Subject: Walking humanoid robots for the universities' joint tender

We buy equipment for a group of state universities. For teaching, research and public demonstrations we need a full-size bipedal humanoid robot, 300 of them a year.

It should stand 1.4 m tall and have 24 driven axes. Ready to run it may weigh 48 kg at most, so that two people can lift it, and be 600 mm wide at most with its arms hanging, so that it passes between our benches. The labs study quick recovery steps and kicks, so hips and knees must reach 200 rpm unloaded. It has to kneel, with at least 120 degrees of knee bend, and bear its whole weight on one bent leg. It carries 2 kg fastened to each hand; the hands need not grip.

One charge must last two hours at an average of 240 W. Our chargers are for 48 V packs and end at 54.6 V. Students change the battery without tools. The robot carries its own sight and computing.

It works indoors, in dry rooms. It will fall, and our overhead gantry will catch it on a two-leg sling, with up to twice its weight. No cable may show outside, where a fall or a child's hand could catch it. We need an emergency stop to ISO 13850 on its back that cuts the drives through two separate circuits while the computers stay on.

Robots from different deliveries will be mixed in our workshops. A joint drive or limb from one must fit any other of its kind without hand fitting.

We understand that you are robot builders with a machine shop, that you have no presses for large metal dies, and that a few fitters assemble everything by hand.

**Design reasoning**

**What one bent leg asks**

I start with the leg, because it sets the drives and the drives set nearly everything else. I aim at 43 kg, which is 422 N. With 323 mm from hip roll to knee, 363 mm from knee to ankle and the knee bent by 55 degrees, the knee lies 158 mm off the line of load. One leg then needs 422 x 0.158 = 67 N m at the knee. At hip roll the body's middle lies 130 mm inside the joint, which asks up to 55 N m. The ankle must hold the weight near the toe's end: 422 x 0.154 = 65 N m.

An arm is easier. Held level, 2 kg at 0.52 m takes 10 N m at the shoulder, and the arm itself adds about as much.

So I need two sizes of drive: one of 145 N m peak for hip pitch, hip roll and knee, six in all, and one of 50 N m for the other eighteen. The small one alone would fail at knee and hip roll. The large one everywhere would add about 0.8 kg at eighteen places, some 14 kg, and break the 48 kg limit. Two sizes also keep the universities' spares simple.

**A drive short enough for the pelvis**

A strain-wave gear of 100:1 is compact, but at 200 rpm its motor would have to turn at 20,000 rpm. I take two planetary stages of 5:1. At 25:1 the large motor runs at 6400 rpm for 256 rpm at the joint, and the small one at 8400 for 336.

If the gears pass on 94%, the large motor must give 145 / (25 x 0.94) = 6.2 N m. Its rotor is 65 mm across and 25 long, so the air gap works at 6.2 / (2 pi x 0.0325² x 0.025) = 37 kPa. The small rotor, 45 x 18, comes to the same. That is as much as I dare ask of a frameless motor, and its maker has to confirm it.

Length is the hard part. The two hip pitch drives point at each other in the pelvis, with their axes sloping 15 degrees. Their driver boards come within 7 mm of each other at the lower edge. Stacking motor behind gears would make each drive 8 mm longer, and they would collide. So the large drive's first stage gets finer teeth (module 0.5) and sits in a nose of the housing, inside the rotor.

Each second-stage planet pin in the large drive carries 145 / (3 x 0.018) = 2.7 kN, so that carrier is 42CrMo4 steel; the small one is 7075. Housings, cups and shafts are turned from aluminium. Suns and planets of the large drive are hobbed, case-hardened and ground; the small gear set is bought, as are motors and bearings.

Weight hardly turns the upright waist, and hip yaw by 55 x sin 29° = 27 N m with the knee bent by 55 degrees. A small drive can give that for short times, but the bending of trunk or leg passes across it. There I hang the drive under a large crossed roller bearing, 50 x 66, and leave out its own bearing, so that one bearing alone locates the shaft.

**Cables through the joints**

A cable outside a joint is the simple way, and the brief forbids it. Every drive therefore has a tube through its middle, 7.0 or 6.8 mm clear. A leg's supply and data bundle is 4.2 mm across, an arm's 2.7. It runs from driver to driver, held on both sides of each joint. The waist turns through 320 degrees, so its 4.7 mm bundle gets 262 mm of free length to twist in.

A limb without power could be wound up on its cable. Waist, hip pitch, hip yaw, shoulder pitch and shoulder yaw therefore have hidden stops 2.5 degrees past their range.

**Working the foot from the calf**

Drives at the ankle itself would be direct, but one gives only 50 of the 65 N m, and their mass would swing at the end of the leg. I put two small drives one above the other in the calf, with 28 mm cranks and rods to a heel post 27 mm behind the ankle. Together they give 2 x 50 x 27 / 28 = 96 N m in pitch with the cranks square to the rods; against each other they roll the foot.

A rod then carries 50 / 0.028 = 1.8 kN, and 2.5 kN at the ends of pitch, where the crank's arm shrinks to about 20 mm. The ball sits 5 mm off the crank, so its 6 mm steel pin bends with 2500 x 5 / 21.2 = 590 MPa. Reversed bending above about 550 tires tempered 42CrMo4, so the pin's life has to be worked out. In the corners of pitch and roll the arm falls to about 14 mm, so the controller must hold the torque back there. Each crank also runs in a needle bearing in the plane of its rod, so that the rod doesn't tilt the drive's bearing.

**Bones and skin**

Thighs, shanks and arms are their own structure: hollow halves in A356, mostly 4 mm thick in the legs and 3 mm in the arms, screwed together from the inner side. Die casting needs the presses that we don't have, and milling such shells from solid wastes most of the block. Investment casting suits 300 of each a year. It asks for halves that leave the wax die sideways, bosses that can be fed, and 0.6 mm of stock on the machined seats.

The pelvis carries three drives at fixed angles, so it is one milled piece of 7075; bolted plates would put joints right where the legs' moments meet. The brackets of hips and shoulders are milled from 7075 too. The trunk is two laser-cut 4 mm plates of 6061 with milled members between them; dowels locate the lowest and the highest.

The covers carry no load. They are PC-ABS, moulded 2 to 2.4 mm thick. The grilles, the chest panel and the eye strip are printed in resin. The hands are foam over a milled core.

**Power, heat and the stop**

Thirteen lithium-ion cells in series end at 54.6 V. At 48 V and 10 Ah the pack holds 480 Wh. It slides in from the back, and two squeezed latches hold it. Two computers, two depth cameras and the power board sit in trunk, head and pelvis. A fan draws 15 m³/h past the computers, which carries 60 W off with a 12 K rise.

Each contact of the stop button opens one of two motor switches in series; the computers are fed from ahead of them.

**Building and mending it**

Drives are built and calibrated on the bench. Then come pelvis, legs, trunk, arms and head, each cable being threaded before its shell closes. Most covers go on as each section is done, and the battery comes last. Dowels are pressed into every drive's output, and the links' holes are reamed 0.03 mm over, to let any link go on any drive of its size.

**Against the brief**

The larger battery, spreader, neck stop, yellow ground and narrower dowel zones called for below are not yet in the model that follows, and hold up its release. What the controller and the leg drivers do below is due before the first robot walks.

- Height: met, 1402 mm from sole to crown. Axes: met, 24.
- Mass: met, 43 kg, and 43.7 with the larger battery, of 48 allowed.
- Width: met, 528 mm over the elbow screws.
- Speed: met, 256 rpm at hip pitch, hip roll and knee, and 336 at hip yaw.
- Knee bend: met, 137 degrees. Kneeling on the painted shells is to be tested.
- One bent leg: met for short times only, and missed at full bend. The knee's 67 N m, or 422 x 0.315 = 133 N m at full bend, is under the peak of 145, but over the 48 that it can give without end. So is hip roll's 55, hip yaw's 27 is over its 17, and near the toe's end the ankle's 65 is over its 96 / 3 = 32. The controller therefore puts the other foot down, and rises from a deep bend, before a motor overheats; the time that this leaves is to be measured, and the buyer asked if it will do. At full bend hip yaw takes 55 x sin 77° = 54, over its peak of 50, and 2 kg in each hand brings the knee to 145. So the controller must stop at a lesser bend, still to be worked out.
- 2 kg in each hand: met, but at full reach for short times only. At full reach the shoulder needs about 20 N m against 17 continuous, so how long it holds has to be measured and put to the buyer; with the elbow square, 2 kg at 0.32 m takes 6 N m and the forearm under 10, so it can hold on. A strap can slip on foam, so two bosses on each hand's core come out through the back of the hand, clear of thumb and fingers, with M5 threads 20 mm apart. With a load on, the controller keeps the hands under 10 g. If the load's middle lies 50 mm off the bosses, the core's 5 mm blade then bends with 2 x 98 x 71 / 183 = 76 MPa, and 6061 yields at 276.
- Two hours at 240 W: missed over a pack's whole life. 480 Wh is exactly enough, with no reserve, which is to be tested. A worn pack would fall short: to give 480 Wh with 80% of its capacity left, it needs 480 / (48 x 0.8) = 12.5 Ah. Whether that fits its bay has to be worked out.
- Charger: the voltage is met; the plug is to be agreed.
- Battery change without tools, own computing, no cable outside: met.
- Own sight: two depth cameras, to be tested through their dark panes.
- Falls: to be tested.
- Catch at twice its weight: 844 N puts 21 MPa on each M6 lifting eye if the sling's legs hang upright. The ears are as far apart as the eyes, so each robot comes with a spreader for the sling, 200 mm wide, that hangs above the head. The sling's legs then lean out by 31 mm in 230, clear of the ears, which adds some 11 MPa. The whole path is to be load-tested.
- Emergency stop: two circuits, met; conformity with ISO 13850 to be tested, once the button has a yellow ground. There are no brakes, so the robot sinks down when it is pressed. That saves mass, but 43 kg could come down on someone. Each leg driver therefore shorts its motor's windings when its 48 V goes, on the charge left in its own capacitors, so that the robot sinks slowly. How slowly, and whether the charge lasts until it is down, is to be tested on the gantry. It can still tip over, so the gantry must be on whenever people stand close, which the buyer has yet to agree to.
- Interchange: missed in the worst case. The dowel holes of drive and spar each have a zone of 0.025 mm, so spacings can differ by 0.05 against 0.03 of play. Narrower zones must come first, then gauges on the first lot.
- 300 a year by hand, without large presses: no piece needs such a press; the fitters' hours are not costed.

Other weak spots stay open. The motors have no margin at their peak. The large drive's second gear stage sets its life, which has to be worked out, with an estimated 1650 MPa on the flanks at peak torque. The small driver's transistors may reach 120 to 135 °C in the worst held pose, so the controller must limit that pose. The end stops can't take a run at full speed, so the controller must brake before them; their stress at peak torque has to be worked out, and the neck has none and needs one. The battery can't feed all joints at their peak, so the controller has to share out the current. At the far corner of pitch and roll together the ankle's parts just touch, so the controller keeps off it.

design.py (build123d, millimetres) builds the pieces and their assembly, and ends with product, the parts list, where each made piece names the folder of its shop programs. Its other words: bodies: what moves as one, the first standing still; joins: how the copies of a body hold; joints: a tree, each at 0 in the pose drawn; loops: pins that close a linkage; couples: gears, screws, belts and cables; order: each copy with the way it comes from, and how far; show: about six seconds of the product at work; yearly: how many are made in a year; spec: the ratings, loads, sizes and flows of such a product; drives: what moves each axis; tools: tool points with their payload; balances: it walks, flies, swims or balances; harnesses: wires and cables with their ends, holds and runs, cut to length; tolerances: datums, sizes and fits that matter, by piece. Part 1 of 6:

FILE: design.py
"""Each link has its own frame on its joint: X forward, Y left, Z up, with the limbs hanging. Limb pieces are drawn for the left side."""
import functools
import math
from bisect import bisect
from dataclasses import dataclass
from itertools import accumulate

from build123d import *


X, Y, Z = Vector(1, 0, 0), Vector(0, 1, 0), Vector(0, 0, 1)
SIDES = {"left": 1, "right": -1}

# ---- Axes: the link that it moves, place on the link before, direction, range of the left side
HIP_TILT, SHOULDER_TILT, FOREARM_TILT = 15, 3.6, 12.5
WAIST_AT, NECK_AT = Vector(12, 0, 81), Vector(-18, 0, 296)
HIP_PITCH_AT, HIP_REACH = Vector(15, 74, -60), 58
HIP_AXIS = Y.rotate(Axis.X, -HIP_TILT)
HIP_YAW_AT, KNEE_AT, ANKLE_AT, ANKLE_DROP, SOLE_DROP = Vector(17, 0, -86), Vector(-26, 0, -237), Vector(-27, 0, -363), 15, 45
SHOULDER_PITCH_AT, SHOULDER_ROLL_AT, SHOULDER_YAW_AT = Vector(-27, 129, 215), Vector(0, 67, -21), Vector(0, 18, -70)
SHOULDER_AXIS = Y.rotate(Axis.X, SHOULDER_TILT)
ELBOW_AT, TWIST_AT = Vector(0, 0, -105), Vector(14, 0, -155)
TWIST_AXIS = Z.rotate(Axis.Y, -FOREARM_TILT)
TRUNK_AXES = {"waist": ("torso", WAIST_AT, Z, (-230, 90)), "neck": ("head", NECK_AT, Z, (-35, 35))}
LEG_AXES = {
    "hip pitch": ("hip", HIP_PITCH_AT, HIP_AXIS, (-180, 140)),
    "hip roll": ("hip yoke", HIP_AXIS * HIP_REACH, X, (-15, 130)),
    "hip yaw": ("thigh", HIP_YAW_AT, Z, (-90, 230)),
    "knee": ("shank", KNEE_AT, Y, (-30, 137)),
    "ankle pitch": ("ankle", ANKLE_AT, Y, (-39, 41)),
    "ankle roll": ("foot", -Z * ANKLE_DROP, X, (-15, 15)),
}
ARM_AXES = {
    "shoulder pitch": ("shoulder", SHOULDER_PITCH_AT, SHOULDER_AXIS, (-170, 160)),
    "shoulder roll": ("shoulder yoke", SHOULDER_ROLL_AT, X, (-35, 135)),
    "shoulder yaw": ("upper arm", SHOULDER_YAW_AT, Z, (-150, 150)),
    "elbow": ("forearm", ELBOW_AT, Y, (-126, 42)),
    "forearm twist": ("hand", TWIST_AT, TWIST_AXIS, (-150, 150)),
}

POSE = {
    "waist": 26.5, "neck": 17,
    "left hip pitch": -36.5, "left hip roll": 10.5, "left hip yaw": -9, "left knee": 51, "left ankle pitch": -16.8, "left ankle roll": -10.9,
    "right hip pitch": -39, "right hip roll": -1, "right hip yaw": 8, "right knee": 57.3, "right ankle pitch": -24.5, "right ankle roll": 2.5,
    "left shoulder pitch": -32, "left shoulder roll": 26, "left shoulder yaw": -19, "left elbow": -98.5, "left forearm twist": 0,
    "right shoulder pitch": -64, "right shoulder roll": -12.5, "right shoulder yaw": 37, "right elbow": -99, "right forearm twist": -30,
}
PELVIS_HEIGHT = 735.2

# ---- Screws: pitch, clearance hole, head diameter, key (ISO 4762, class 12.9). Every metal thread gets thread-locker
METRIC = {2.5: (0.45, 2.9, 4.5, 2), 3: (0.5, 3.4, 5.5, 2.5), 4: (0.7, 4.5, 7, 3), 5: (0.8, 5.5, 8.5, 4), 6: (1, 6.6, 10, 5)}
CLEAR = {d: sizes[1] for d, sizes in METRIC.items()}
LEAD_IN = 0.4  # chamfer on seats and spigots
PRESS, SLIP, CLOSE_FIT, BEARING_FIT = 0.04, 0.04, 0.02, 0.006  # on the diameter; the last is k5 on a journal and K6 in a seat

# ---- Joint modules: z = 0 is the output face and the module lies below it; depths count down from there
SUN_TEETH, PLANET_TEETH, RING_TEETH = 18, 27, 72  # two stages of 5:1
FINE_TOOTH, FINE_SUN, FINE_PLANET, FINE_RING = 0.5, 24, 36, 96  # the large module's first stage is smaller, so that the motor reaches forward round it
FINE_ORBIT, FINE_RING_D, FINE_FLANGE = FINE_TOOTH * (FINE_SUN + FINE_PLANET) / 2, 53, 1  # its ring gear lies in a nose of the housing
STAGE_RATIO = 1 + RING_TEETH / SUN_TEETH
PRESSURE_ANGLE, BACKLASH = 20, 0.04
PLANET_ANGLES = (0, 120, 240)
MOUNT_ANGLES = (45, 90, 135, 225, 270, 315)  # six holes of a circle of eight; the other two hold the retainer
RETAINER_ANGLES = (0, 180)
OUTPUT_ANGLES = (30, 90, 150, 210, 270, 330)
DOWEL_ANGLES = (60, 300)  # two dowels of the screws' size clock each link on its output, and take the torque if the screws' grip slips
DOWEL_SLIP = 0.03  # they are pressed into the output; the link's holes are reamed so much over, so that any link goes on any module
SLEEVE_SLIP = 0.01  # the same for dowel sleeves, in the piece that comes off them
DOWEL_POSITION = 0.025  # zone for a turned piece's dowel holes and its spigot, which is clocked in before they are reamed
BOARD_ANGLES = (65, 180, 295)
CUP_ANGLES = (20, 160, 270)  # uneven, so that the cup and its driver go on one way only
PHASE_PITCH = 7.5  # between the three motor leads
RETAINER, RETAINER_RIM, SPIGOT, CASE_WALL, END_WALL, CUP_RIM, RIM_WIDTH = 2.5, 3.5, 2, 2, 1.5, 3, 8
NIP = 0.03  # the output bearing stands so far proud: the retainer clamps its outer ring, the link's hub its inner
NIP_BAND = 0.02  # plus or minus, on the faces that set this at the inner ring
SHIM = 0.3  # between the outer ring and the retainer, chosen for each bearing to give the nip
END_PLAY, CARRIER_LIP, END_TURNS = 0.2, 1.2, 2.5
CUP_SKIRT, CUP_SCREW = 8, 5
BALL_WIDTH, BEARING_LIP = 5, 1  # 68 series
SPRING_ROOM, SPRING_STRIP, SPRING_SQUEEZE = 1, 0.25, 0.3  # a wave spring loads both rotor bearings through the rear one, which slides
SUN_SHANK = 17  # pressed and bonded only in the thick middle of the rotor shaft, clear of both journals
TUBE_GAP, TUBE_STOP = 0.4, 2.5  # the cable tube's clearance in the second sun, and the depth of the lip that it is pressed against
MOUNT_DEPTH = 11  # of the tapped holes in the housing
ROTOR_STOP = 2.5  # the rotor's shoulder lies so far before the rear bearing
MAGNET_HEIGHT, MAGNET_GAP = 1.5, 2.2  # of the rotor's encoder ring; the gap is to the board's underside
ROTOR_RING, ROTOR_BAND, RING_RECESS = 28, 3, 1.2  # that ring is a band on a wide hub, far from the output's ring, and runs in a recess of the cup
OUTPUT_RING, OUTPUT_GAP, RING_ROOM = (11, 3), 1.4, 3  # the output's ring lies on the cable tube's end, in a counterbore of the rotor shaft
ROTOR_CHIP, OUTPUT_CHIP = ROTOR_RING / 2 + 0.25, OUTPUT_RING[0] / 2 + 1.5  # each angle chip stands at its ring's outer edge
CUP_BOSS = ROTOR_RING + 1 + 2 * END_WALL
BOARD_THICKNESS = 1.6
FLAT_HEAD, FLAT_LENGTH = 4.7, 8  # ISO 14581 M2.5
PAD_BORE, PAD_WIDTH, PAD_ARC, PAD_HEIGHT = ROTOR_RING + 2, 7.5, 80, 3.5  # it curves round the rotor's ring; the driver squeezes it to the height of the cup's rim
LEG_BUNDLE, ARM_BUNDLE = 4.2, 2.7  # across a limb's cable, which a rubber bush grips where it enters a module
TIE_MOUNT, TIE_PEG = (5, 6, 3), (3, 3.5)  # a saddle on the hub, to which the cable is tied where it leaves; its barbed peg
RING_KEY, RING_KEY_LENGTH = 3, 10  # two dowels, half in the housing and half in the ring gears, take their torque


@dataclass(frozen=True)
class Module:
    name: str
    d: float
    peak: float  # N m at the output
    rpm: float
    bore: float  # crossed roller bearing
    outside: float
    width: float
    tooth: float  # module of the gears
    face: float  # of the second stage
    first_face: float
    nested: bool  # the first stage has a ring gear of its own, inside the motor
    carrier: float  # thickness of the first carrier
    thrust: float  # of the hardened plate under the first stage; a bought gear set holds its own planets
    pin: float
    needle: float
    stub: float  # shank of the first sun
    tube: float
    tube_wall: float
    stack: float  # frameless motor
    gap_d: float
    rotor_bore: float
    journal: float  # rotor bearings
    journal_seat: float
    mount_circle: float
    mount_screw: int
    output_circle: float
    output_screw: int
    pilot: float  # spigot that centres the module in its link
    hub: float  # of the link that it drives
    hub_floor: float

    def __post_init__(self):
        flange = RETAINER + self.width + CARRIER_LIP
        carrier_top = flange + self.face + 2 * END_PLAY
        wall = carrier_top + self.carrier + self.first_face + 2 * END_PLAY + self.thrust
        ring_end = carrier_top + 2 * END_PLAY if self.nested else wall
        ledge = ring_end + FINE_FLANGE if self.nested else wall  # the floor of the housing's wide bore
        shoulder = ledge + END_WALL  # the housing's face before the end turns
        stack_top = shoulder + 0.5 + END_TURNS
        floor = stack_top + self.stack + END_TURNS + 0.5
        self.__dict__.update(
            r=self.d / 2, flange=flange, carrier_top=carrier_top, wall=wall, ring_end=ring_end, ledge=ledge, shoulder=shoulder, stack_top=stack_top, floor=floor,
            back=floor + END_WALL + CUP_RIM, stator=self.d - 2 * CASE_WALL, race=RETAINER + self.width - NIP, rim_r=self.d / 2 - 5.5,
            front_ball=wall + BEARING_LIP, rear_ball=floor + END_WALL - RING_RECESS - BEARING_LIP - SPRING_ROOM - BALL_WIDTH,
            mouth=shoulder - CUP_SKIRT, way=self.tube - 2 * self.tube_wall, dowel_depth=self.hub_floor + 0.5,
            orbit=self.tooth * (SUN_TEETH + PLANET_TEETH) / 2, board=self.d - 4)


LARGE = Module("Large", d=86, peak=145, rpm=256, bore=50, outside=66, width=8, tooth=0.8, face=10, first_face=5, nested=True, carrier=3.5, thrust=0.5, pin=8, needle=1.5, stub=10.5, tube=7.5, tube_wall=0.25,
               stack=25, gap_d=66, rotor_bore=55, journal=17, journal_seat=26, mount_circle=78, mount_screw=4, output_circle=40, output_screw=6, pilot=68, hub=57, hub_floor=6)
SMALL = Module("Small", d=62, peak=50, rpm=336, bore=40, outside=51, width=5, tooth=0.6, face=8, first_face=3.5, nested=False, carrier=2.5, thrust=0, pin=5, needle=1.5, stub=9.5, tube=7.3, tube_wall=0.25,
               stack=18, gap_d=46, rotor_bore=37, journal=15, journal_seat=24, mount_circle=56, mount_screw=3, output_circle=30, output_screw=4, pilot=50, hub=44, hub_floor=4)
STATOR_SLOTS, ROTOR_POLES, AIR_GAP, POLE_THICKNESS, ROTOR_RECESS = 18, 20, 0.5, 1.5, 1
TIE_OUT = {LARGE: 2, SMALL: 0}  # from the circle of the output screws
PAD_OUT = {LARGE: 9, SMALL: 0}  # brings the thermal pad under the transistors

# ---- End stops: where a cable crosses a joint that nothing else bounds, a lug meets a pressed pin a little past the range
OVERTRAVEL, STOP_PIN, STOP_PIN_LENGTH, WAIST_PIN_LENGTH, LUG_CLEAR = 2.5, 6, 16, 30, 0.5
HIP_LUG, HIP_PIN_TIP, HIP_PIN_Z = (33.3, 2.2), 30, 5.5  # a lug's reach from the axis and the radius at its root; the hips' pins stand radially in the wall round the hub
WAIST_LUG, WAIST_LUG_HEIGHT, WAIST_LUG_AT, WAIST_PIN_R = (52.5, 5.5), 8.5, -90, 50  # on the pelvis; the pin hangs from the torso's base
SHOULDER_LUG, SHOULDER_LUG_END, SHOULDER_PIN_R = (33.5, 8.7), 18, 30.5  # on the pitch bracket; the pin stands in the shoulder plate, in front of the axis
ARM_LUG, ARM_LUG_ARC, ARM_LUG_HEIGHT = (31.5, 38), 15, 2.5  # shoulder yaw has no pin: a lug between these radii is cast on the upper arm, and meets one under the roll bracket

# ---- Skins: rows of (z, back, front, half width, fullness in front, fullness behind[, middle in y]); fullness 2 is an ellipse
LEG_WALL, ARM_WALL, COVER_WALL, SEAM, DRAFT, CAST_STOCK = 4, 3, 2.4, 0.3, 0.8, 0.6
INSIDE_R, ROOT_R = COVER_WALL / 2, COVER_WALL / 4  # in the covers: between two walls, and at the foot of a post or rib
SHUT_OFF = 3  # the lean of a cover's edge where the mould's halves shut on each other
PELVIS_ROWS = [(-102, 0, 44, 22, 2.4, 2.4), (-92, -24, 62, 46, 2.2, 2.4), (-65, -46, 73, 75, 2.2, 2.6), (-35, -58, 79, 99, 2.3, 3), (-15, -64, 81, 107, 2.4, 3),
               (0, -66, 81, 101, 2.5, 3), (30, -65, 80, 84, 2.5, 3.2), (55, -60, 75, 71, 2.7, 3.2), (70, -48, 67, 58, 2.5, 2.8)]
TORSO_ROWS = [(-9, -68, 52, 54, 2.2, 2.8), (5, -81, 62, 70, 2.3, 2.8), (30, -96, 76, 89, 2.4, 2.8), (60, -108, 84, 99, 2.4, 2.8), (100, -116, 91, 107, 2.4, 2.8),
              (150, -119, 97, 121, 2.3, 3), (195, -118, 98, 132, 2.3, 3.2), (230, -113, 88, 132, 2.4, 3.2), (258, -105, 67, 127, 2.6, 3.2), (277, -94, 44, 108, 2.5, 3), (289, -78, 20, 78, 2.3, 3)]
COLLAR_ROWS = [(277.5, -66, 48, 51, 2, 2.3), (292, -64, 36, 46, 2, 2.2), (312, -59, 24, 41, 2, 2), (340, -57, 21, 39, 2, 2), (364, -56, 20, 38, 2, 2)]
HEAD_ROWS = [(32, 14, 70, 22, 2.6, 2), (45, -28, 75, 41, 2.3, 2), (70, -68, 79, 54, 2.3, 2.2), (100, -90, 86, 62, 2.6, 2.2), (125, -97, 88, 64, 2.8, 2.2),
             (155, -92, 81, 61, 2.8, 2.2), (180, -74, 71, 53, 3.2, 2.2), (195, -52, 57, 41, 3.2, 2.2), (202, -27, 28, 22, 2.4, 2.2), (204, -10, 2, 5, 2, 2)]
HIP_CAP_ROWS = [(-85, -45, 77, 59, 2.3, 2.3), (-50, -52, 79, 57, 2.7, 2.8), (-20, -55, 78, 52, 3.4, 4), (10, -55, 75, 46, 4.5, 5), (30, -53, 71, 36, 5, 5), (41, -50, 67, 21, 5, 5)]
THIGH_ROWS = [(-240, -44, 25, 40, 3.4, 3), (-205, -40, 31, 44, 3.4, 3.4), (-176, -42, 35, 46, 3, 3.4), (-164, -43, 37, 51, 2.6, 3.2), (-130, -46.5, 43, 55, 2.4, 2.8),
              (-80, -56, 53, 60, 2.3, 2.4), (-30, -63, 60, 61, 2.3, 2.3), (0, -62, 60, 59, 2.3, 2.3)]
SHANK_ROWS = [(-380, -62, -2, 36, 3, 3), (-350, -71, 5, 38, 3, 3), (-320, -75, 8, 39, 2.6, 3), (-285, -74, 10, 39, 2.4, 3.1), (-240, -77, 22, 44, 2.5, 3.2), (-198, -82, 33, 51, 2.6, 3.2),
              (-160, -81, 39, 55, 2.4, 3.3), (-130, -77.5, 42, 55, 2.3, 4.2), (-108, -68, 43, 53, 2.3, 4.4), (-85, -50, 45, 49, 2.3, 3.2), (-72, -42, 47, 41, 2.5, 2.8), (-50, -30, 53, 39, 2.7, 3),
              (-20, -30, 60, 38, 2.8, 3), (10, -30, 60, 35, 3, 3), (35, -26, 47, 29, 3, 3), (47, -8, 15, 17, 3, 3)]
FOOT_ROWS = [(-38.7, -87, 157, 49.5, 2.8, 3.4), (-28, -86, 155, 49, 2.7, 3.4), (-16, -84.5, 144, 47, 2.5, 3.4), (-4, -81, 112, 43, 2.4, 3.4), (8, -74, 78, 37, 2.3, 3.2),
             (20, -56, 56, 30, 2.4, 3), (36, -40, 44, 24, 3, 3), (52, -26, 33, 21, 3.4, 3), (60, -16, 22, 19, 3.4, 3)]
SHOULDER_CAP_ROWS = [(-61, -43, 44, 44, 2.5, 2.3, 18), (-44, -52, 45, 45, 3, 2.8, 15), (-20, -61, 46, 43, 4, 4.5, 7), (5, -62, 46, 39, 5, 6, 1), (25, -61, 45, 30, 5, 6, 0), (35, -59, 42, 17, 5, 6, 0)]
UPPER_ARM_ROWS = [(-108, -36, 36, 40, 2.8, 2.8), (-80, -41, 41, 44, 2.8, 2.8), (-50, -43, 42, 45, 2.5, 2.5), (-15, -44, 43, 45, 2.4, 2.3), (8, -43, 43, 44, 2.4, 2.3)]
FOREARM_ROWS = [(0, -37, 37, 36, 2.1, 2.1), (25, -40, 39, 37.5, 2.1, 2.3), (55, -41, 39, 37.5, 2.2, 2.5), (78, -37, 36, 34, 2.3, 2.8), (100, -29, 24, 28, 2.4, 3), (120, -20, 12, 22, 2.4, 3)]
WRIST_ROWS = [(-108, -23, 23, 17, 2.4, 2.4), (-85, -27, 27, 23, 2.3, 2.3), (-45, -33, 33, 31, 2.2, 2.2), (-1, -37, 37, 36, 2.1, 2.1)]

# ---- Facets and scoops, as side views (x, z[, radius]) unless they say otherwise
THIGH_FACET = [(56, 20), (55, -30, 6), (68, -44), (90, -44), (90, 20)]
HIP_CAP_FACET = [(66, 60), (72, -18, 6), (86, -32), (100, -32), (100, 60)]
FOREARM_BEVEL = [(50, -91), (-27, -35), (80, -20)]  # clears the upper arm at full bend
WRIST_FLAT = [(19, -110), (30, -30, 3), (42, -22), (60, -110)]  # front view
WRIST_CHANNEL, WRIST_CHANNEL_DEPTH = [(11, -115), (9.5, -33, 4), (-9.5, -33, 4), (-11, -115)], 1.5  # sunk into that flat
CREASE_DEPTH, THIGH_CREASE = 1.5, [(32, -105), (26, -178, 10), (-31, -176, 2), (-31, -170, 2), (22, -171, 8), (30, -105)]
CALF_CHEVRONS = ([(12, -126, 1.5), (14, -122, 1.5), (-25, -88, 10), (-62, -120, 1.5), (-60, -124, 1.5), (-25, -106, 8)],
                 [(-4, -134, 1), (-3, -131, 1), (-25, -116, 5), (-47, -130, 1), (-46, -133, 1), (-25, -123, 4)])
DRIFT_HOLE = 4  # at each end of the ankle's pitch pin
ANKLE_RECESS = [(-34, -346, 3), (-27, -346, 3), (-27, -316, 3), (-34, -316, 3)]
INSTEP_PLATE, INSTEP_DEPTH = [(96, 16, 4), (52, 11, 3)], 0.5  # left half of its top view
FOOT_FACETS = (((106, 31, -12), (0.3, 0.6, 0.7)), ((-62, 26, 0), (-0.45, 0.7, 0.55)))  # on toe and heel: a point, and the way that it looks
MICROPHONES, MICROPHONE_D = (17, 246), 2.4  # y, z
CHEST_SCOOP = [(110, 172), (79, 157, 6), (74, 112, 20), (100, 84)]  # seen along the facet
SCOOP_TURN, SCOOP_AT = 42, Vector(8, 30, 0)
CHEEK_FACET, CHEEK_TURN = [(90, 104), (72, 96, 5), (60, 50, 5), (90, 40)], 40
SHOULDER_RING = [(55, -50), (55, -3, 10), (43, 7), (20, 9.5)]  # radius, along the axis
BEZEL, SCREEN_Z = [(51, 70), (38, 96), (33, 100)], 198
BELLY_LIP, BELLY_LIP_SIDE = [(38, 27, 6), (47, 52, 6)], [(50, 15), (72, 15), (85, 47, 4), (78, 60), (50, 60)]  # front and side view
BELLY_LIP_R = 0.8  # at its foot
STOP_AT, STOP_WELL = Vector(-108, 0, 232), 29
TORSO_SEAM = [(-9, -30), (-12, 100), (-12, 150), (-27, 162), (-27, 320)]
PELVIS_BARREL, KNEE_HEAD = 52, 52  # radii round the modules


@dataclass(frozen=True)
class Fork:
    """A cast limb in two halves: a small module hangs under its top wall, and its lower end forks round the next module."""
    m: Module
    at: tuple  # the fork's axis
    wall: float
    top: float
    bulkhead: float
    slot: float  # half width between the ears
    ear: tuple  # outline (radius, y[, corner radius])
    disc: float
    face: float  # y of the module's output face
    plate: float  # that the module is screwed to
    hub: float
    gap: tuple  # side view of the slot
    screw: int
    seat: float  # of the screw heads, from the parting
    bosses: tuple


THIGH = Fork(LARGE, tuple(KNEE_AT), LEG_WALL, top=0, bulkhead=6, slot=28, ear=((54, 20), (54, 42, 18), (37.5, 55)), disc=72, face=22, plate=5, hub=63,
             gap=((60, -178), (-4, -173, 40), (-110, -150), (-110, -310), (60, -310)), screw=4, seat=37, bosses=((40, -34), (32, -93), (18, -152), (-45, -34), (-34, -110)))
UPPER_ARM = Fork(SMALL, tuple(ELBOW_AT), ARM_WALL, top=8, bulkhead=5, slot=19, ear=((43, 12), (43, 39, 11), (30, 46.5)), disc=57, face=23, plate=4, hub=54,
                 gap=((60, -66), (-60, -69), (-60, -160), (60, -160)), screw=3, seat=18, bosses=((35.7, -10), (35.7, -52), (-35.7, -10), (-35.7, -52)))
DISC_THICKNESS, DISC_SCREWS, DISC_CIRCLE = 2, (45, 135, 225, 315), 46.5
KNEE_RIM = (3, 0.7)  # width and depth of the step round a knee disc
O_RING, O_RING_GROOVE, O_RING_SQUEEZE = 2, 2.5, 0.3  # holds a knee disc, which is levered out at a notch behind
O_RING_LEAD, O_RING_SLOPE, O_RING_SUNK = 1.2, 20, 0.7  # the bore's lead-in (ISO 3601-2; edges rounded, ring greased), and the land that sets the groove behind it

# ---- Hips and shoulders


@dataclass(frozen=True)
class Yoke:
    """Pitch, roll and yaw in a row. The pitch bracket's frame lies on the pitch module's output face, with Y along its axis."""
    m: Module
    centre: tuple  # the roll axis (y, z) in that frame
    face: float  # x of the roll module's output face
    plate: float
    half: float  # of the saddle between hub and plate
    base: float
    tail: float
    saddle: tuple
    floor: float  # under the screws of the pitch output
    tie: float  # the angle at which the cable leaves that output
    barrel: float  # radius of the cover
    rear: float
    neck: tuple  # front view of the cover over the saddle
    cover_screw: tuple
    arm: tuple  # x of the roll bracket's two faces
    yaw: tuple  # the face that turns with the yaw module's output, from the roll axis
    foot: tuple  # half width at the arm, underside and top of the roll bracket's foot above that face
    opening: tuple  # front view of the gap between the cheeks of the cap
    cap_screw: tuple


SHOULDER_SET_IN = 22  # the pitch module's output face lies so far inside the joint's origin
SHOULDER_CENTRE = SHOULDER_ROLL_AT.rotate(Axis.X, -SHOULDER_TILT) + Y * SHOULDER_SET_IN
HIP = Yoke(LARGE, (HIP_REACH, 0), face=37, plate=6, half=33, base=11, tail=-8, saddle=((27, -33), (27, 33)), floor=6, tie=180,
           barrel=50, rear=-44, neck=((0, -41), (50, -44), (50, 44), (0, 41)), cover_screw=(17.5, 29.5), arm=(48, 64), yaw=tuple(HIP_YAW_AT + Z * (THIGH.top - THIGH.bulkhead)), foot=(26, 10.5, 25),
           opening=((-80, -56), (-25, -51), (22, -51, 30), (80, -2), (80, 60), (-80, 60)), cap_screw=(46, -72))
SHOULDER = Yoke(SMALL, (SHOULDER_CENTRE.Y, SHOULDER_CENTRE.Z), face=19, plate=5, half=26, base=32.5, tail=-20, saddle=((62, -26), (76, 0), (76, 14), (52, 26)), floor=39, tie=240,
                barrel=38, rear=-53, neck=((22, -34), (80, -38), (100, 6), (54, 33, 20), (22, 35)), cover_screw=(38, 22), arm=(28, 38), yaw=tuple(SHOULDER_YAW_AT + Z * (UPPER_ARM.top - UPPER_ARM.bulkhead)), foot=(17, 9, 19),
                opening=((-80, -42), (0, -39.5, 60), (22, -39.5, 24), (80, -4), (80, 60), (-80, 60)), cap_screw=(31, -53))
HUB_RECESS, CABLE_HOLE, CABLE_SLOT, BULKHEAD_RIM, BULKHEAD_FLAT, SUNK = RETAINER, 20, 12, 3, 2, 3
YAW_DROP, YAW_FLOOR = 19, 4  # the hip yaw and waist modules hang so far below their only output bearing, a large one that takes the bending of leg or trunk
THIGH_COLLAR, THIGH_COLLAR_RIM = 4, 7  # thickens the thigh's top wall round that bearing, under the hip cap
KNEE_PADS = ([(-70, -125), (-42, -125), (-16, -160, 10), (-14, -186, 6), (-35, -197, 6), (-40, -218), (-90, -218)],
             [(70, -125), (45, -125), (0, -170, 10), (0, -200, 10), (-8, -218), (70, -225)])  # the driven cheek is solid on both sides of the cable
HIP_VENTS, HIP_VENT_Z, VENT = (-26, -9, 8, 25), 26, [(-11, -2.5, 2), (11, -2.5, 2), (11, 2.5, 2), (-11, 2.5, 2)]
HIP_RELIEF = [(-75, -32), (-38, -28, 3), (-38, 20, 3), (-75, 24)]  # the cap passes the pelvis here when the leg swings in
SHOULDER_DISC, SHOULDER_DISC_X = 50, 42.5
BARREL_ROUND = 7  # of a barrel's rear edge; the gap in the shoulder's rear cap follows it, so that the cheek keeps its whole wall
CHEEK_NOTCH = [(-22, -29), (-5, -34.5, 2), (-5, -38.8, 2), (-22, -40)]  # front view; ends that gap with a blunt edge
SHOULDER_DISC_PROFILE = [(0, 0), (SHOULDER_DISC / 2, 0), (SHOULDER_DISC / 2, 3), (SHOULDER_DISC / 2 - 3, 4.5), (0, 4.5)]
WELL_FLOOR, WELLS, BOSS_D, PILOT_D, PILOT_DEPTH = 3, {3: 6.2, 4: 8.5}, 7.4, 3.6, 39  # screw posts of the covers; bosses for ST4.2

# ---- Calf and ankle drive
CALF_FACE, CALF_PLATE, CALF_MODULES = -42, 7, {"upper": (-139, 1, 221.5), "lower": (-202, -1, 160)}  # z, side of the crank, rod length
CALF_OUTLINE = [(14, -111, 4), (33, -122, 8), (40, -164, 8), (40, -177, 8), (38, -229.5, 4), (7, -229.5, 7), (7, -251, 5)]
CALF_LUGS, LUG_HALF, LUG_DEPTH, LUG_CUTTER = ((35, -170.5), (33, -225)), 6, 10, 8  # y, z of the plate's screws; the lugs' faces are milled
CALF_DOWEL, CALF_DOWEL_AT = (6, 16), (34, -180)  # one in each shell takes the rods' reaction: 4800 N at most, 57 MPa on the holes
CRANK_R, CRANK_HUB, CRANK_ARM, CRANK_HEIGHT = 28, 8, CALF_PLATE + 0.5, 13.5
# Each crank also runs in a needle bearing HK1012 in the plane of its rod. That takes the rod's 2500 N at most, against a static rating of 6800
JOURNAL, JOURNAL_BOSS, CRANK_CUP, BRIDGE_EYE, BRIDGE_BAR = 10, 18, (14, 12), 20, 10
BRIDGE_X = (CALF_FACE - CRANK_HEIGHT - 0.5, CALF_FACE - CRANK_HEIGHT - 0.5 - CRANK_CUP[1])
PILLAR, PILLARS, BRIDGE_SLEEVE = 11, (-170.5, -233.5), (4.2, 6, 10)  # a dowel sleeve round each of the bridge's screws locates it
CALF_POSTS = [Vector(BRIDGE_X[1], 0, -184), Vector(CALF_FACE - CALF_PLATE, 0, -245)]  # of the panel, on bridge and plate
HEEL_LEVER, HEEL_HALF, HEEL_PAD, YOKE_HALF = 27, 11, 10, 9
ROD_BALL, ROD_BALL_WIDTH, ROD_NECK, ROD_EYE, ROD_EYE_WIDTH, ROD_SHANK, ROD_SET, ROD_D, ROD_THREAD = 12.7, 10, 8.4, 18, 5.5, 30, 19, 8, 16
# Each ball is clamped on a plain 6 mm shank, which a rod's 1790 N at peak bend with 420 MPa; the M5 thread only carries the nut
BALL_PIN, PIN_HEAD, PIN_HEAD_HEIGHT, PIN_RELIEF, HEEL_SHOULDER = 6, 9, 1.5, 1.2, 40
ANKLE_PIN, ANKLE_CUP, ANKLE_CUP_WIDTH, CROSS_HALF, CROSS_X, CROSS_BOSS, PITCH_PIN, ROLL_PIN = 8, 12, 8, 22, (-16, 18), 19, 65, 55
THRUST_WASHER, THRUST_PLAY, CUP_SUNK = (8.2, 18, 1), 0.05, 0.3  # one at each face of the cross: 19 MPa under 2600 N
THRUST_ROOM, PITCH_PIN_SEAT = THRUST_WASHER[2] + THRUST_PLAY, 10
CHEEKS = (CROSS_X[0] - THRUST_ROOM, CROSS_X[1] + THRUST_ROOM)
YOKE_SCREWS, YOKE_SINK, YOKE_THREAD, YOKE_NOSE, YOKE_HEEL = (-36, -23, 24, 36), 11.2, 14, 28.5, -33
SOLE, FOOT_PLATE, SOLE_HOLE, SOLE_SLOT, SOLE_RIM = 6, 6, 9, 12, 5
FOOT_TOP = SOLE + FOOT_PLATE - SOLE_DROP
YOKE_OUTLINE = [(-43, FOOT_TOP), (43, FOOT_TOP), (43, -16, 3), (YOKE_NOSE, -12, 5), (YOKE_NOSE, 9, 4), (CHEEKS[1], 9), (CHEEKS[1], -22, 5), (CHEEKS[0], -22, 5),
                (CHEEKS[0], 9), (-21, 22, 5), (YOKE_HEEL, 22, 6), (YOKE_HEEL, -12, 5), (-43, -16, 3)]
FOOT_OUTLINE = [(-78, 20, 14), (-40, 39, 60), (60, 43, 100), (122, 34, 40), (149, 12, 14)]
FOOT_POSTS = {"toe": ((116, 16), (116, -16)), "cover": ((84, 0),), "heel": ((-72, 11), (-72, -11))}

# ---- Shank and foot covers, side views; the tongue is a front view
SHANK_BOSSES, SHANK_SEAT = ((41, -55), (29, -92), (-53, -102), (30, -166), (2, -247), (-13, -300)), 25
CALF_OPENING = [(-100, -150), (-62, -156, 8), (-53, -200, 40), (-53, -262, 30), (-64, -300, 30), (-64, -400), (-100, -400)]
ANKLE_NOTCH = [(40, -305), (2, -310, 8), (-17, -376, 11), (-38, -376, 11), (-46, -338, 10), (-100, -298), (-100, -400), (40, -400)]
FOOT_NOTCH, TONGUE = [(76, 33), (12, -13, 14), (-48, -12, 10), (-60, 13, 5), (-100, 13), (-100, 80), (76, 80)], [(-15, -20), (15, -20), (2, 90), (-2, 90)]
TONGUE_TIP = 23  # x of its blunt end
TOE_CAP = [(180, -50), (180, 20), (104, 20), (100, -6), (58, -10, 10), (44, -24, 8), (42, -50)]
HEEL_CAP = [(-100, -50), (-22, -50), (-26, -24, 6), (-46, -8), (-48, 70), (-100, 70)]

# ---- Forearm and hand
LINK_RING, LINK_HALF, TONGUE_HALF = 35, 18, 8
LINK_OUTLINE = [(-40, -75), (-40, -105), (-33.5, -132), (-25.5, -130), (-34, -90, 3), (-31, -84, 3), (7, -75, 4), (2, -52, 8), (6, -36, 5), (20, -28)]
LINK_POCKET, LINK_NOTCH = [(30, -38), (-31, -38, 4), (-31, -95), (30, -95)], (-24, -8)
CLIP_HEIGHT = 4
LINK_CLIP = Vector(sum(LINK_NOTCH) / 2, -TONGUE_HALF - CLIP_HEIGHT, -42)
LINK_SCREWS, FOREARM_BOSSES, FOREARM_SEAT = ((-25, -58), (-25, -74)), ((-3, -68), (25, -80)), 18
SLEEVE, SLEEVE_SPOTS = (3.2, 5, 8), (LINK_SCREWS[0], FOREARM_BOSSES[0])  # two dowel sleeves round these screws take the elbow's torque
SPAR_D, SPAR_BORE, SPAR_LENGTH, SPAR_SCREW, SPAR_PIN, SPAR_SEAT = 20, 14, 135, 100, 126, 12.5
PALM_ROWS = [(-184, -33, 35, 9, 3.5, 3.5, 14), (-165, -37, 39, 13, 3.2, 3.2, 15), (-140, -35, 37, 19.5, 3, 3, 4.5), (-122, -27, 27, 18, 2.6, 2.6, 0.5), (-109, -22, 22, 16.5, 2.4, 2.4, 0)]
CORE_SOCKET, CORE_FLOOR, CORE_BLADE, HAND_BOLT = (31, 25, 9), 4, (44, 5, 34), 124  # the hand's core, and its bolt along the spar
HAND_MOUNT, HAND_MOUNT_THREAD = (10, 31, -152, 12), (5, 12)  # the core's two bosses for a load: x, face, z and diameter; they stand 1 to 4 proud of the foam, which slopes
KNUCKLES, FINGER_PADS = [(25, -166), (23, -192, 11), (-14, -207, 11), (-54, -184, 5)], [(-47, -171, 5), (-14, -189, 4), (5, -181, 4), (7, -166)]  # front view
FINGER_WEB = [(12, -166), (11, -186), (-14, -197), (-45, -180), (-42, -173.7), *FINGER_PADS[1:]]  # fills the grooves on the inside
FINGER_WIDTH, FINGERS = 17.5, ((-33.5, 3), (-16.5, 1), (0.5, -1), (17.5, 1.5))  # x, and how much shorter
HAND_PLATE, HAND_PLATE_RISE = [(-15, -127, 4), (16, -127, 4), (27, -160, 4), (-25, -160, 4)], 1.5  # raised on the back of the hand; side view
THUMB_X, THUMB_WIDTH, THUMB = 11, 22, [(0, -117), (-38, -124, 14), (-60, -155, 7), (-46, -164, 7), (-30, -143, 6), (0, -146)]

# ---- Pelvis
WAIST_FACE, WAIST_PLATE, PELVIS_X, PELVIS_POST, PELVIS_WEB, HIP_PLATE, HIP_DISC = 72, YAW_DROP - RETAINER_RIM, (-22, 44), (33, 42), (-2, 4), 10, 47
WAIST_NECK = WAIST_FACE - 10  # from here up the frame is round
PELVIS_SCREWS, GROMMET_AT, GROMMET = (62, -1.5), Vector(WAIST_AT.X, 0, PELVIS_WEB[0]), (4.7, 8)
HUB_BOARD, HUB_BOARD_Z, HUB_HOLES = (84, 56), 32, ((37.5, 11), (37.5, -11))
CAMERA, CAMERA_HOLES, WAIST_CAMERA_Z, CAMERA_STRAP = (12, 64, 14), 45, 42, 2
HIP_TAB, BARREL_LIP = (10, 50), (9.8, 5.4)  # the hip wall's square top, from the pitch axis; the end and the round of the room in the cover's barrel
PELVIS_VENTS, PELVIS_VENT_Z = (-15, 5, 25, 45), 42

# ---- Torso
FRAME_X, FRAME_PLATE, CROSS_PLATE = (-64, 26), 4, 10
FRAME_OUTLINE = [(48, 15.5, 6), (68, 42, 20), (80, 85, 30), (90, 140, 20), (120, 178, 4), (116, 250, 4), (50, 264, 10), (30, 278, 3)]
BASE_Z, BASE_HALF, SHELF_Z, SHELF_HALF, NECK_FACE, SHOULDER_HALF = (15, 29), 34, (38, 46), 60, 268, 35
BASE_DOWEL, NECK_DOWEL, FRAME_DOWEL_DEPTH = 28, 9, 8  # dowels carry the trunk's load, and the lift by handle or eyes, into both plates
DOWEL_FLOAT = 0.5  # of each pair, the left dowel stands in a reamed hole of the plate, the right one in a slot that is so much longer each way
NECK_PLATE = [(26, 28), (14, 40, 10), (-14, 82, 10), (-52, 79, 16), (-84, 65, 6), (-84, 51, 5), (-64, 51, 6.5)]
BATTERY_X, BATTERY_HALF, BATTERY_Z = (-120, -28), 60, (46, 171)
# A latch arm's tip goes in by 10, and its barb by 0.18 of that: 1.8, against the 1.2 that it hooks behind the plate
LATCH_ROOT, LATCH_ARM, LATCH_TRAVEL, BARB = -31, (4, 24), 10, 1.6
SHELF_TONGUE, SHELF_STOP = (-88, 42), ((-52, 6), 6, 8)  # the tongue's end and half width; the stop's y, thickness and height
GUIDE_REACH, GUIDE_WALL, GUIDE_PLAY = 14, 7, 0.2  # round the battery's upper corners
FAN, FAN_DEPTH, FAN_Z, FAN_HOLES = 40, 28, 196, (16, 16)
RESISTOR, RESISTOR_AT, RESISTOR_HOLES = (12, 40, 20), Vector(FRAME_X[1], -36, 69), 25
SOCKET_AT, CABLE_POST_AT, CABLE_POST = Vector(-21.5, 33, SHELF_Z[1]), Vector(-17.5, 0, SHELF_Z[1]), (8, 130)  # the waist cable twists between the post's top and the pelvis's web
POWER_BOARD, POWER_BOARD_Z, POWER_HOLES, SPACER = (110, 90), 130, (51, 41), 6
COMPUTER, COMPUTER_Z, COMPUTER_HOLES = (100, 72), 88, (46, 32)  # Pico-ITX
AI_MODULE, AI_MODULE_Z, AI_HOLES = (100, 79), 180, (43, 29)
CABLE_WINDOW, NECK_WINDOW = [(60, 100, 5), (76, 100, 5), (84, 156, 5), (60, 156, 5)], [(26, 226, 6), (26, 250, 6)]
BACK_WINDOW = [(23, 220, 3), (23, 186, 5), (56, 186, 8), (56, 244, 10)]
CHEST_POSTS, BELLY_POSTS, BACK_POSTS = ((96, 168), (42, 256)), ((70, 76), (43, 27)), ((84, 238), (74, 120))
SPEAKER, SPEAKER_AT = (14, 30, 20), (72, 236)
EYE_BOLT_AT, COLLAR_SCREW = (-27, 69), (-10, 56)
HANDLE_SCREWS = ((-55, 58), (-77, 58))  # in each long foot: the robot caught at 2 g pulls on the rear one with 1.6 kN, and bends the bar with 95 MPa
HANDLE_OUTLINE, HANDLE_BAR, HANDLE_Z, HANDLE_ROUND = [(-47, 65), (-100, 68, 30), (-156, 52, 24)], 14, (293, 304), 4
SCREEN_D, SCREEN_X = 58, (BEZEL[-1][1] - COVER_WALL - 8, BEZEL[-1][1] - COVER_WALL)
NECK_OPENING = [(49, 47.5, 48), (-27, 52), (-68, 50, 40)]
# Air comes in under the belly, rises past both computers and is blown out at the back: 15 m3/h carry 60 W off with a rise of 12 K
BELLY_VENTS, BACK_VENTS = ((28, 3), (32, 10)), ((9, -12), (15, -6), (17, 0), (15, 6), (9, 12))  # half width and z, the latter from the fan


def both(corners):
    """A front view that is the same left and right, from its left half."""
    return [*corners, *((-c[0], *c[1:]) for c in corners[::-1])]


# ---- Windows in the covers: front view, and the x from which it is cut outward
WAIST_WINDOW, PELVIS_LAMP = (both([(27, 30, 5), (37, 55, 4)]), 50), (both([(20, 42, 2), (20, 50, 2)]), -50)
CHEST_INSET, INSET_FACE = (both([(15, 94, 7), (39, 141, 6), (28, 157, 6)]), 84), [(60, 80), (92, 80), (104, 170), (60, 170)]
CHEST_PANEL, BELLY_LINE = (both([(37, 58, 8), (56, 110, 8), (36, 141)]), 60), (both([(170, -40), (170, 62), (96, 75.5, 30), (52, 107)]), -20)
GRILLE, GLUE_GAP = ([(57, 262, 4), (88, 262, 4), (84, 278, 4), (59, 278, 4)], 5), 0.05
BROW_WINDOW, VISOR = (both([(33, 169, 6), (35, 187, 6)]), 40), (both([(39, 103, 5), (44, 115, 3)]), 55)
EYE_STRIP, CHIN_SLOT = (both([(80, 120), (80, 122)]), 27), (both([(15, 40, 2), (18, 47, 2)]), 55)

FOREHEAD, FOREHEAD_DEPTH = (both([(38, 128, 3), (33, 165, 3)]), 60), 0.7  # a sunk panel between eye strip and brow window

# ---- Head
HEAD_SEAM = [(46, 0), (44, 34), (4, 79), (22, 100, 16), (22, 143, 16), (4, 163), (4, 230)]
EAR_AT, EAR_D, EAR_SEAT = (-16, 121), 58, 61
EAR_PROFILE = [(0, 0), (EAR_D / 2, 0), (EAR_D / 2, 4), (25, 6.5), (19, 6.5), (19, 7.3), (18, 8.3), (0, 8.3)]
HEAD_BASE, HEAD_MAST, MAST_HOLE, MAST_HOLE_Z = ((-18, 42), 30, (90, 110)), (36, 185), 30, 151
# The bracket stands on the spar's end and is clamped round it. A cross pin sets the heading, and alone bears the neck's 50 N m with 165 MPa on the spar's walls
HEAD_PIN, HEAD_SLIT, HEAD_CLAMP, HEAD_APRON = (6, 40), (6, 18), Vector(-16, 15, 99), 70  # the slit's width and end; under the clamp screw's head; the mast's lower end
HEAD_TAIL = [(-57, 90), (-57, 80), (-36, 80), (-16, 90, 20)]
HELMET_SCREWS, FACE_SCREWS = ((-39, 85), (-51, 85)), ((22, 75), (24, 145), (24, 161))  # the helmet's lie at the nape, clear of the ear discs
FACE_RIBS, RIB_Z, RIB = ((14, 74), (34, 64), (50, 46)), (97, 138), 1.2  # y and rear edge of the ribs that bridge eye slot and visor from behind
HEAD_CAMERA_Z, LAMP_BOARD, LAMP_Z, LAMP_HOLES = 178, (56, 20), 124, 24

# ---- Sockets on the boards, in the order of their references: the middle of the mouth, and the way that it looks
OUTLET_PINS = ("48V", "GND", "H", "L")  # Micro-Fit 43045-0400
JOINT_PINS = ("GND", "GND", "GND", "L", "48V", "48V", "48V", "H")  # Micro-Fit 43045-0800: three contacts of 5 A a pole
DRIVER_SOCKET, SOCKET_PEG, PEG_SET_BACK, PEGS_ASIDE = (1, 14), 3, 4.6, {OUTLET_PINS: (0,), JOINT_PINS: (-2.35, 2.35)}
MICRO_FITS = ("left", "right", "waist", "neck", "motion", "ai")
CAN_LINES = {"left": "LEFT", "right": "RIGHT", "waist": "TRUNK", "neck": "LEFT"}  # waist and neck hang on short stubs
HUB_SOCKETS = {"supply": -9.5, "bus": 2.8, "left": -27, "right": 27, "waist": 12.4}
POWER_SOCKETS = {"battery": (-26, -45, -90), "supply": (16, 45, 90), "bus": (42, 43.8, 90), "stop": (-20.5, 43.8, 90), "lamp": (-10.5, 43.8, 90), "motion": (55, -8, 0),
                 "ai": (-55, -1, 180), "left": (-32, 45, 90), "right": (32, 45, 90), "neck": (0, 45, 90), "brake": (-6, -45, -90), "fan": (-42, 43.8, 90),
                 "cut-out": (7, -43.8, -90)}
# ---- Free lengths of each harness's runs
LOOP = 38  # from a driver's plug to its bush
LENGTHS = {"waist": [50, 85], "neck": [60], "trunk": [58, 66, 36, 114, 262, 85, 60, 120], "head": [105, 34, 295, 50, 37], "battery": [43], "motion computer": [48],
           "AI computer": [60], "network": [110], "screen": [110], "stop button": [78, 120], "speaker": [40], "fan": [115], "brake resistor": [37], "cut-out": [45],
           "hip pitch": [58], "hip roll": [LOOP, 90, 55], "hip yaw": [LOOP, 114, 158, LOOP], "knee": [70, 230, LOOP], "upper crank": [150], "lower crank": [100],
           "shoulder pitch": [60], "shoulder roll": [LOOP, 113, 60], "shoulder yaw": [LOOP, 88, 126, LOOP], "elbow": [60, 76, LOOP], "forearm twist": [50, 70]}


def polar(r, angle, z=0.0):
    return Vector(r * math.cos(math.radians(angle)), r * math.sin(math.radians(angle)), z)


def seat(at, z, x=None):
    return Plane(Vector(at), x_dir=x, z_dir=z).location


def rod(at, way, d, length):
    """A cylinder that starts at a point."""
    return Solid.make_cylinder(d / 2, length, Plane(Vector(at), z_dir=way))


def block(x, y, z):
    """A box between two values on each axis."""
    return Solid.make_box(*(abs(b - a) for a, b in (x, y, z)), Plane((min(x), min(y), min(z))))


def slot(start, end, way, d, depth):
    """A slot with round ends about two points, which reaches from them along a way."""
    run = Vector(end) - Vector(start)
    return Solid.extrude(Plane(Vector(start) + run / 2, x_dir=run, z_dir=way) * Face(Wire(
        [edge for s in (1, -1) for edge in (Edge.make_line((-s * run.length / 2, -s * d / 2), (s * run.length / 2, -s * d / 2)),
                                            Edge.make_three_point_arc(*(X * (s * run.length / 2) + polar(s * d / 2, a) for a in (-90, 0, 90))))])), way * depth)


def drill(points, way, d, depth):
    """Like holes into the part that is being built."""
    add([rod(p, way, d, depth) for p in points], mode=Mode.SUBTRACT, clean=False)


def outline(corners, plane=Plane.XY):
    """A face inside corners (u, v) or (u, v, radius)."""
    points, edges, ends = [Vector(c[0], c[1]) for c in corners], [], []
    for k, corner in enumerate(corners):
        p = points[k]
        if len(corner) < 3 or not corner[2]:
            ends.append((p, p))
            continue
        a, b = (points[k - 1] - p).normalized(), (points[(k + 1) % len(points)] - p).normalized()
        half = math.radians(a.get_angle(b)) / 2
        run = corner[2] / math.tan(half)
        ends.append((p + a * run, p + b * run))
        edges.append(Edge.make_three_point_arc(p + a * run, p + (a + b).normalized() * corner[2] * (1 / math.sin(half) - 1), p + b * run))
    edges += [Edge.make_line(ends[k - 1][1], ends[k][0]) for k in range(len(ends)) if (ends[k - 1][1] - ends[k][0]).length > 1e-6]
    return plane * Face(Wire(edges))


def turned(profile):
    """A round piece about Z from corners (radius, z)."""
    with BuildPart() as piece:
        revolve(outline(profile, Plane.XZ), Axis.Z)
    return piece.part


def ring(bore, outside, z0, z1):
    return turned([(bore / 2, z0), (outside / 2, z0), (outside / 2, z1), (bore / 2, z1)])


def sector(radii, angles, z0, z1):
    """The part of a ring about Z that lies between two angles."""
    profile = outline([(radii[0], z0), (radii[1], z0), (radii[1], z1), (radii[0], z1)], Plane.XZ)
    return Solid.revolve(profile.rotate(Axis.Z, angles[0]), angles[1] - angles[0], Axis.Z)


def dowel(d, length):
    """ISO 8734."""
    return turned([(0, 0), (d / 2 - LEAD_IN, 0), (d / 2, 2 * LEAD_IN), (d / 2, length - 2 * LEAD_IN), (d / 2 - LEAD_IN, length), (0, length)])


def cap_screw(d, length):
    """ISO 4762."""
    _, _, head, key = METRIC[d]
    tip = 0.12 * d
    with BuildPart() as screw:
        revolve(outline([(0, -length), (d / 2 - tip, -length), (d / 2, tip - length), (d / 2, 0), (head / 2, 0), (head / 2, d), (0, d)], Plane.XZ), Axis.Z)
        with BuildSketch(Plane.XY.offset(d)):
            RegularPolygon(key / 2, 6, major_radius=False)
        extrude(amount=-0.55 * d, mode=Mode.SUBTRACT)
    return screw.part


def section(row, side, draw):
    """The outline of a skin at one row. side: 1 or -1 gives only that half, closed along x."""
    z, back, front, half, fore, aft, y = row
    lean, middle = (*draw, (front + back) / 2)[:2]
    fine = []
    for t in (k * math.pi / 200 for k in range(201)):
        end, power = (front, 2 / fore) if t < math.pi / 2 else (back, 2 / aft)
        x = (end - middle) * abs(math.cos(t)) ** power
        fine.append(Vector(middle + x, (half - lean * x * math.tan(math.radians(DRAFT))) * round(math.sin(t), 9) ** power))
    run = [0, *accumulate((b - a).length for a, b in zip(fine, fine[1:]))]
    spots = [(bisect(run, s := run[-1] * k / 16) - 1, s) for k in range(1, 16)]
    points = [fine[0], *(fine[i] + (fine[i + 1] - fine[i]) * ((s - run[i]) / (run[i + 1] - run[i])) for i, s in spots), fine[-1]]
    edges = [Edge.make_spline([Vector(p.X, y + way * p.Y, z) for p in points], [Y * (way * run[-1] / 16), Y * (-way * run[-1] / 16)], parameters=list(range(17)), scale=False)
             for way in ([side] if side else [1, -1])]
    return Wire(edges + [Edge.make_line((back, y, z), (front, y, z))] * abs(side))


def even(rows, count=None):
    """Rows at even steps, on curves that pass through the given ones and never overshoot them."""
    rows = [(*r, 0)[:7] for r in rows]
    steps = [math.hypot(b[0] - a[0], max(abs(v - u) for u, v in zip(a[1:4], b[1:4]))) for a, b in zip(rows, rows[1:])]
    rates = [[(v - u) / h for u, v in zip(a, b)] for a, b, h in zip(rows, rows[1:], steps)]
    slopes = [rates[0], *([2 * p * q / (p + q) if p * q > 0 else 0 for p, q in zip(a, b)] for a, b in zip(rates, rates[1:])), rates[-1]]
    out, count = [], count or max(round(sum(steps) / 13), 12)
    for i in range(count):
        s, k = i * sum(steps) / (count - 1), 0
        while k < len(steps) - 1 and s > steps[k]:
            s, k = s - steps[k], k + 1
        t, h = s / steps[k], steps[k]
        out.append([(1 + 2 * t) * (1 - t) ** 2 * a + t * (1 - t) ** 2 * h * p + t * t * (3 - 2 * t) * b + t * t * (t - 1) * h * q for a, b, p, q in zip(rows[k], rows[k + 1], slopes[k], slopes[k + 1])])
    return out


def inset(rows, wall, ends):
    """The rows of the room that a wall leaves inside a skin; ends: the thickness of its floor and roof, negative where it is open."""
    fine, coarse = even(rows, 300), even(rows)
    levels, low, high = [r[0] for r in fine], rows[0][0], rows[-1][0]

    def row_at(z):
        k = min(max(bisect(levels, z), 1), len(fine) - 1)
        t = (z - levels[k - 1]) / (levels[k] - levels[k - 1])
        return [a + (b - a) * t for a, b in zip(fine[k - 1], fine[k])]

    out = []
    for r in coarse:
        z = low + ends[0] + (r[0] - low) * (high - low - sum(ends)) / (high - low)
        near = [(row_at(z + wall * math.sin(k * math.pi / 24)), wall * math.cos(k * math.pi / 24)) for k in range(-11, 12)]
        out.append([z, max(n[1] + w for n, w in near), min(n[2] - w for n, w in near), min(n[3] - w for n, w in near), *row_at(z)[4:]])
    return out


def skin(rows, wall=0.0, ends=(-1, -1), side=0, draw=(0,)):
    """A smooth solid along Z, or with wall the room inside it. Half a room reaches 1 past the parting.
    draw: the way along X that its flanks are drafted, and the x of its widest line if that is not the middle."""
    rows = [[*r[:6], r[6] - side] for r in inset(rows, wall, ends)] if wall else even(rows)
    return Solid.make_loft([section(r, side, draw) for r in rows])


def grown(corners, by):
    """The corners of an outline that lies so much further out."""
    points = [Vector(c[0], c[1]) for c in corners]
    hand = math.copysign(1, sum(a.cross(b).Z for a, b in zip(points, points[1:] + points[:1])))
    out = []
    for k, (p, corner) in enumerate(zip(points, corners)):
        a, b = (p - points[k - 1]).normalized(), (points[(k + 1) % len(points)] - p).normalized()
        q = p + (a + b).cross(Z) * (hand * by / (1 + a.dot(b)))
        out.append((q.X, q.Y, max(corner[2] + by * math.copysign(1, hand * a.cross(b).Z), 0) if len(corner) > 2 else 0))
    return out


FRONT_VIEW, SIDE_VIEW, TOP_VIEW = (Plane.YZ, X), (Plane.XZ, Y), (Plane.XY, Z)


def slab(view, shape, start, end, grow=0.0, draft=0.0):
    """An outline (corners, or a face on XY) as seen in that view, drawn out from start to end; draft widens it on the way."""
    plane, way = view
    face = Pos(way * start) * (plane * (shape if isinstance(shape, Face) else outline(grown(shape, grow))))
    if not draft:
        return Solid.extrude(face, way * (end - start))
    far = Pos(way * end) * (plane * outline(grown(shape, grow + abs(end - start) * math.tan(math.radians(draft)))))
    return Solid.make_loft([face.outer_wire(), far.outer_wire()], ruled=True)


def cone(at, way, d, length, draft=DRAFT):
    return Solid.make_cone(d / 2, d / 2 + length * math.tan(math.radians(draft)), length, Plane(Vector(at), z_dir=way))


def ridge(x, z, up, wall):
    """Taken off a flat end at z, this leaves it drafted both ways from a parting at x."""
    z, fall = z - up * (wall + 0.1), up * 150 * math.tan(math.radians(DRAFT))
    return slab(SIDE_VIEW, [(x, z), (x + 150, z - fall), (x + 150, z + up * 70), (x - 150, z + up * 70), (x - 150, z - fall)], -150, 150)


def lobe(centre, r, corners):
    """A face through corners, counter-clockwise, that closes along tangents round a circle."""
    centre, points = Vector(centre), [Vector(c) for c in corners]
    touch = lambda p, way: math.degrees(math.atan2((p - centre).Y, (p - centre).X) + way * math.acos(r / (p - centre).length))
    first = touch(points[-1], 1)
    sweep = (touch(points[0], -1) - first) % 360
    arc = [centre + polar(r, first + sweep * k / 2) for k in range(3)]
    chain = [arc[2], *points, arc[0]]
    return Face(Wire([Edge.make_three_point_arc(*arc), *(Edge.make_line(a, b) for a, b in zip(chain, chain[1:]))]))


def drum(profile, at, way, wall=0.0):
    """A round body on an axis from its outline (radius, along[, corner radius]), or the room inside it."""
    closed = grown([(-wall, profile[0][1]), *profile, (-wall, profile[-1][1])], -wall)
    face = outline([(max(round(c[0], 6), 0), *c[1:]) for c in closed], Plane.XZ)
    return Plane(Vector(at), x_dir=Vector(way).cross(X if abs(Vector(way).X) < 0.9 else Y), z_dir=way) * Solid.revolve(face, 360, Axis.Z)


def eased(solid, radius, where=lambda p: True):
    """A solid with its sharp edges rounded; where picks them by their middles."""
    faces = [(face, face.edges()) for face in solid.faces()]

    def sharp(edge):
        ways = [face.normal_at(edge @ 0.5) for face, edges in faces if edge in edges]
        return ways[0].get_angle(ways[-1]) > 8

    return solid.solid().fillet(radius, [edge for edge in solid.edges() if where(edge @ 0.5) and sharp(edge)])


def around(spots, r):
    """Picks what lies within r of some points, seen from the front."""
    return lambda p: any(math.hypot(p.Y - q.Y, p.Z - q.Z) < r for q in spots)


def rooted(room, posts):
    """A cover's room less its posts, bosses or ribs, each rounded into the wall."""
    rest = room.cut(*posts)
    return rest.solid().fillet(ROOT_R, new_edges(room, *posts, combined=rest))


def mirrored(part):
    with BuildPart() as piece:
        add(part.mirror(Plane.XZ), clean=False)
    return piece.part
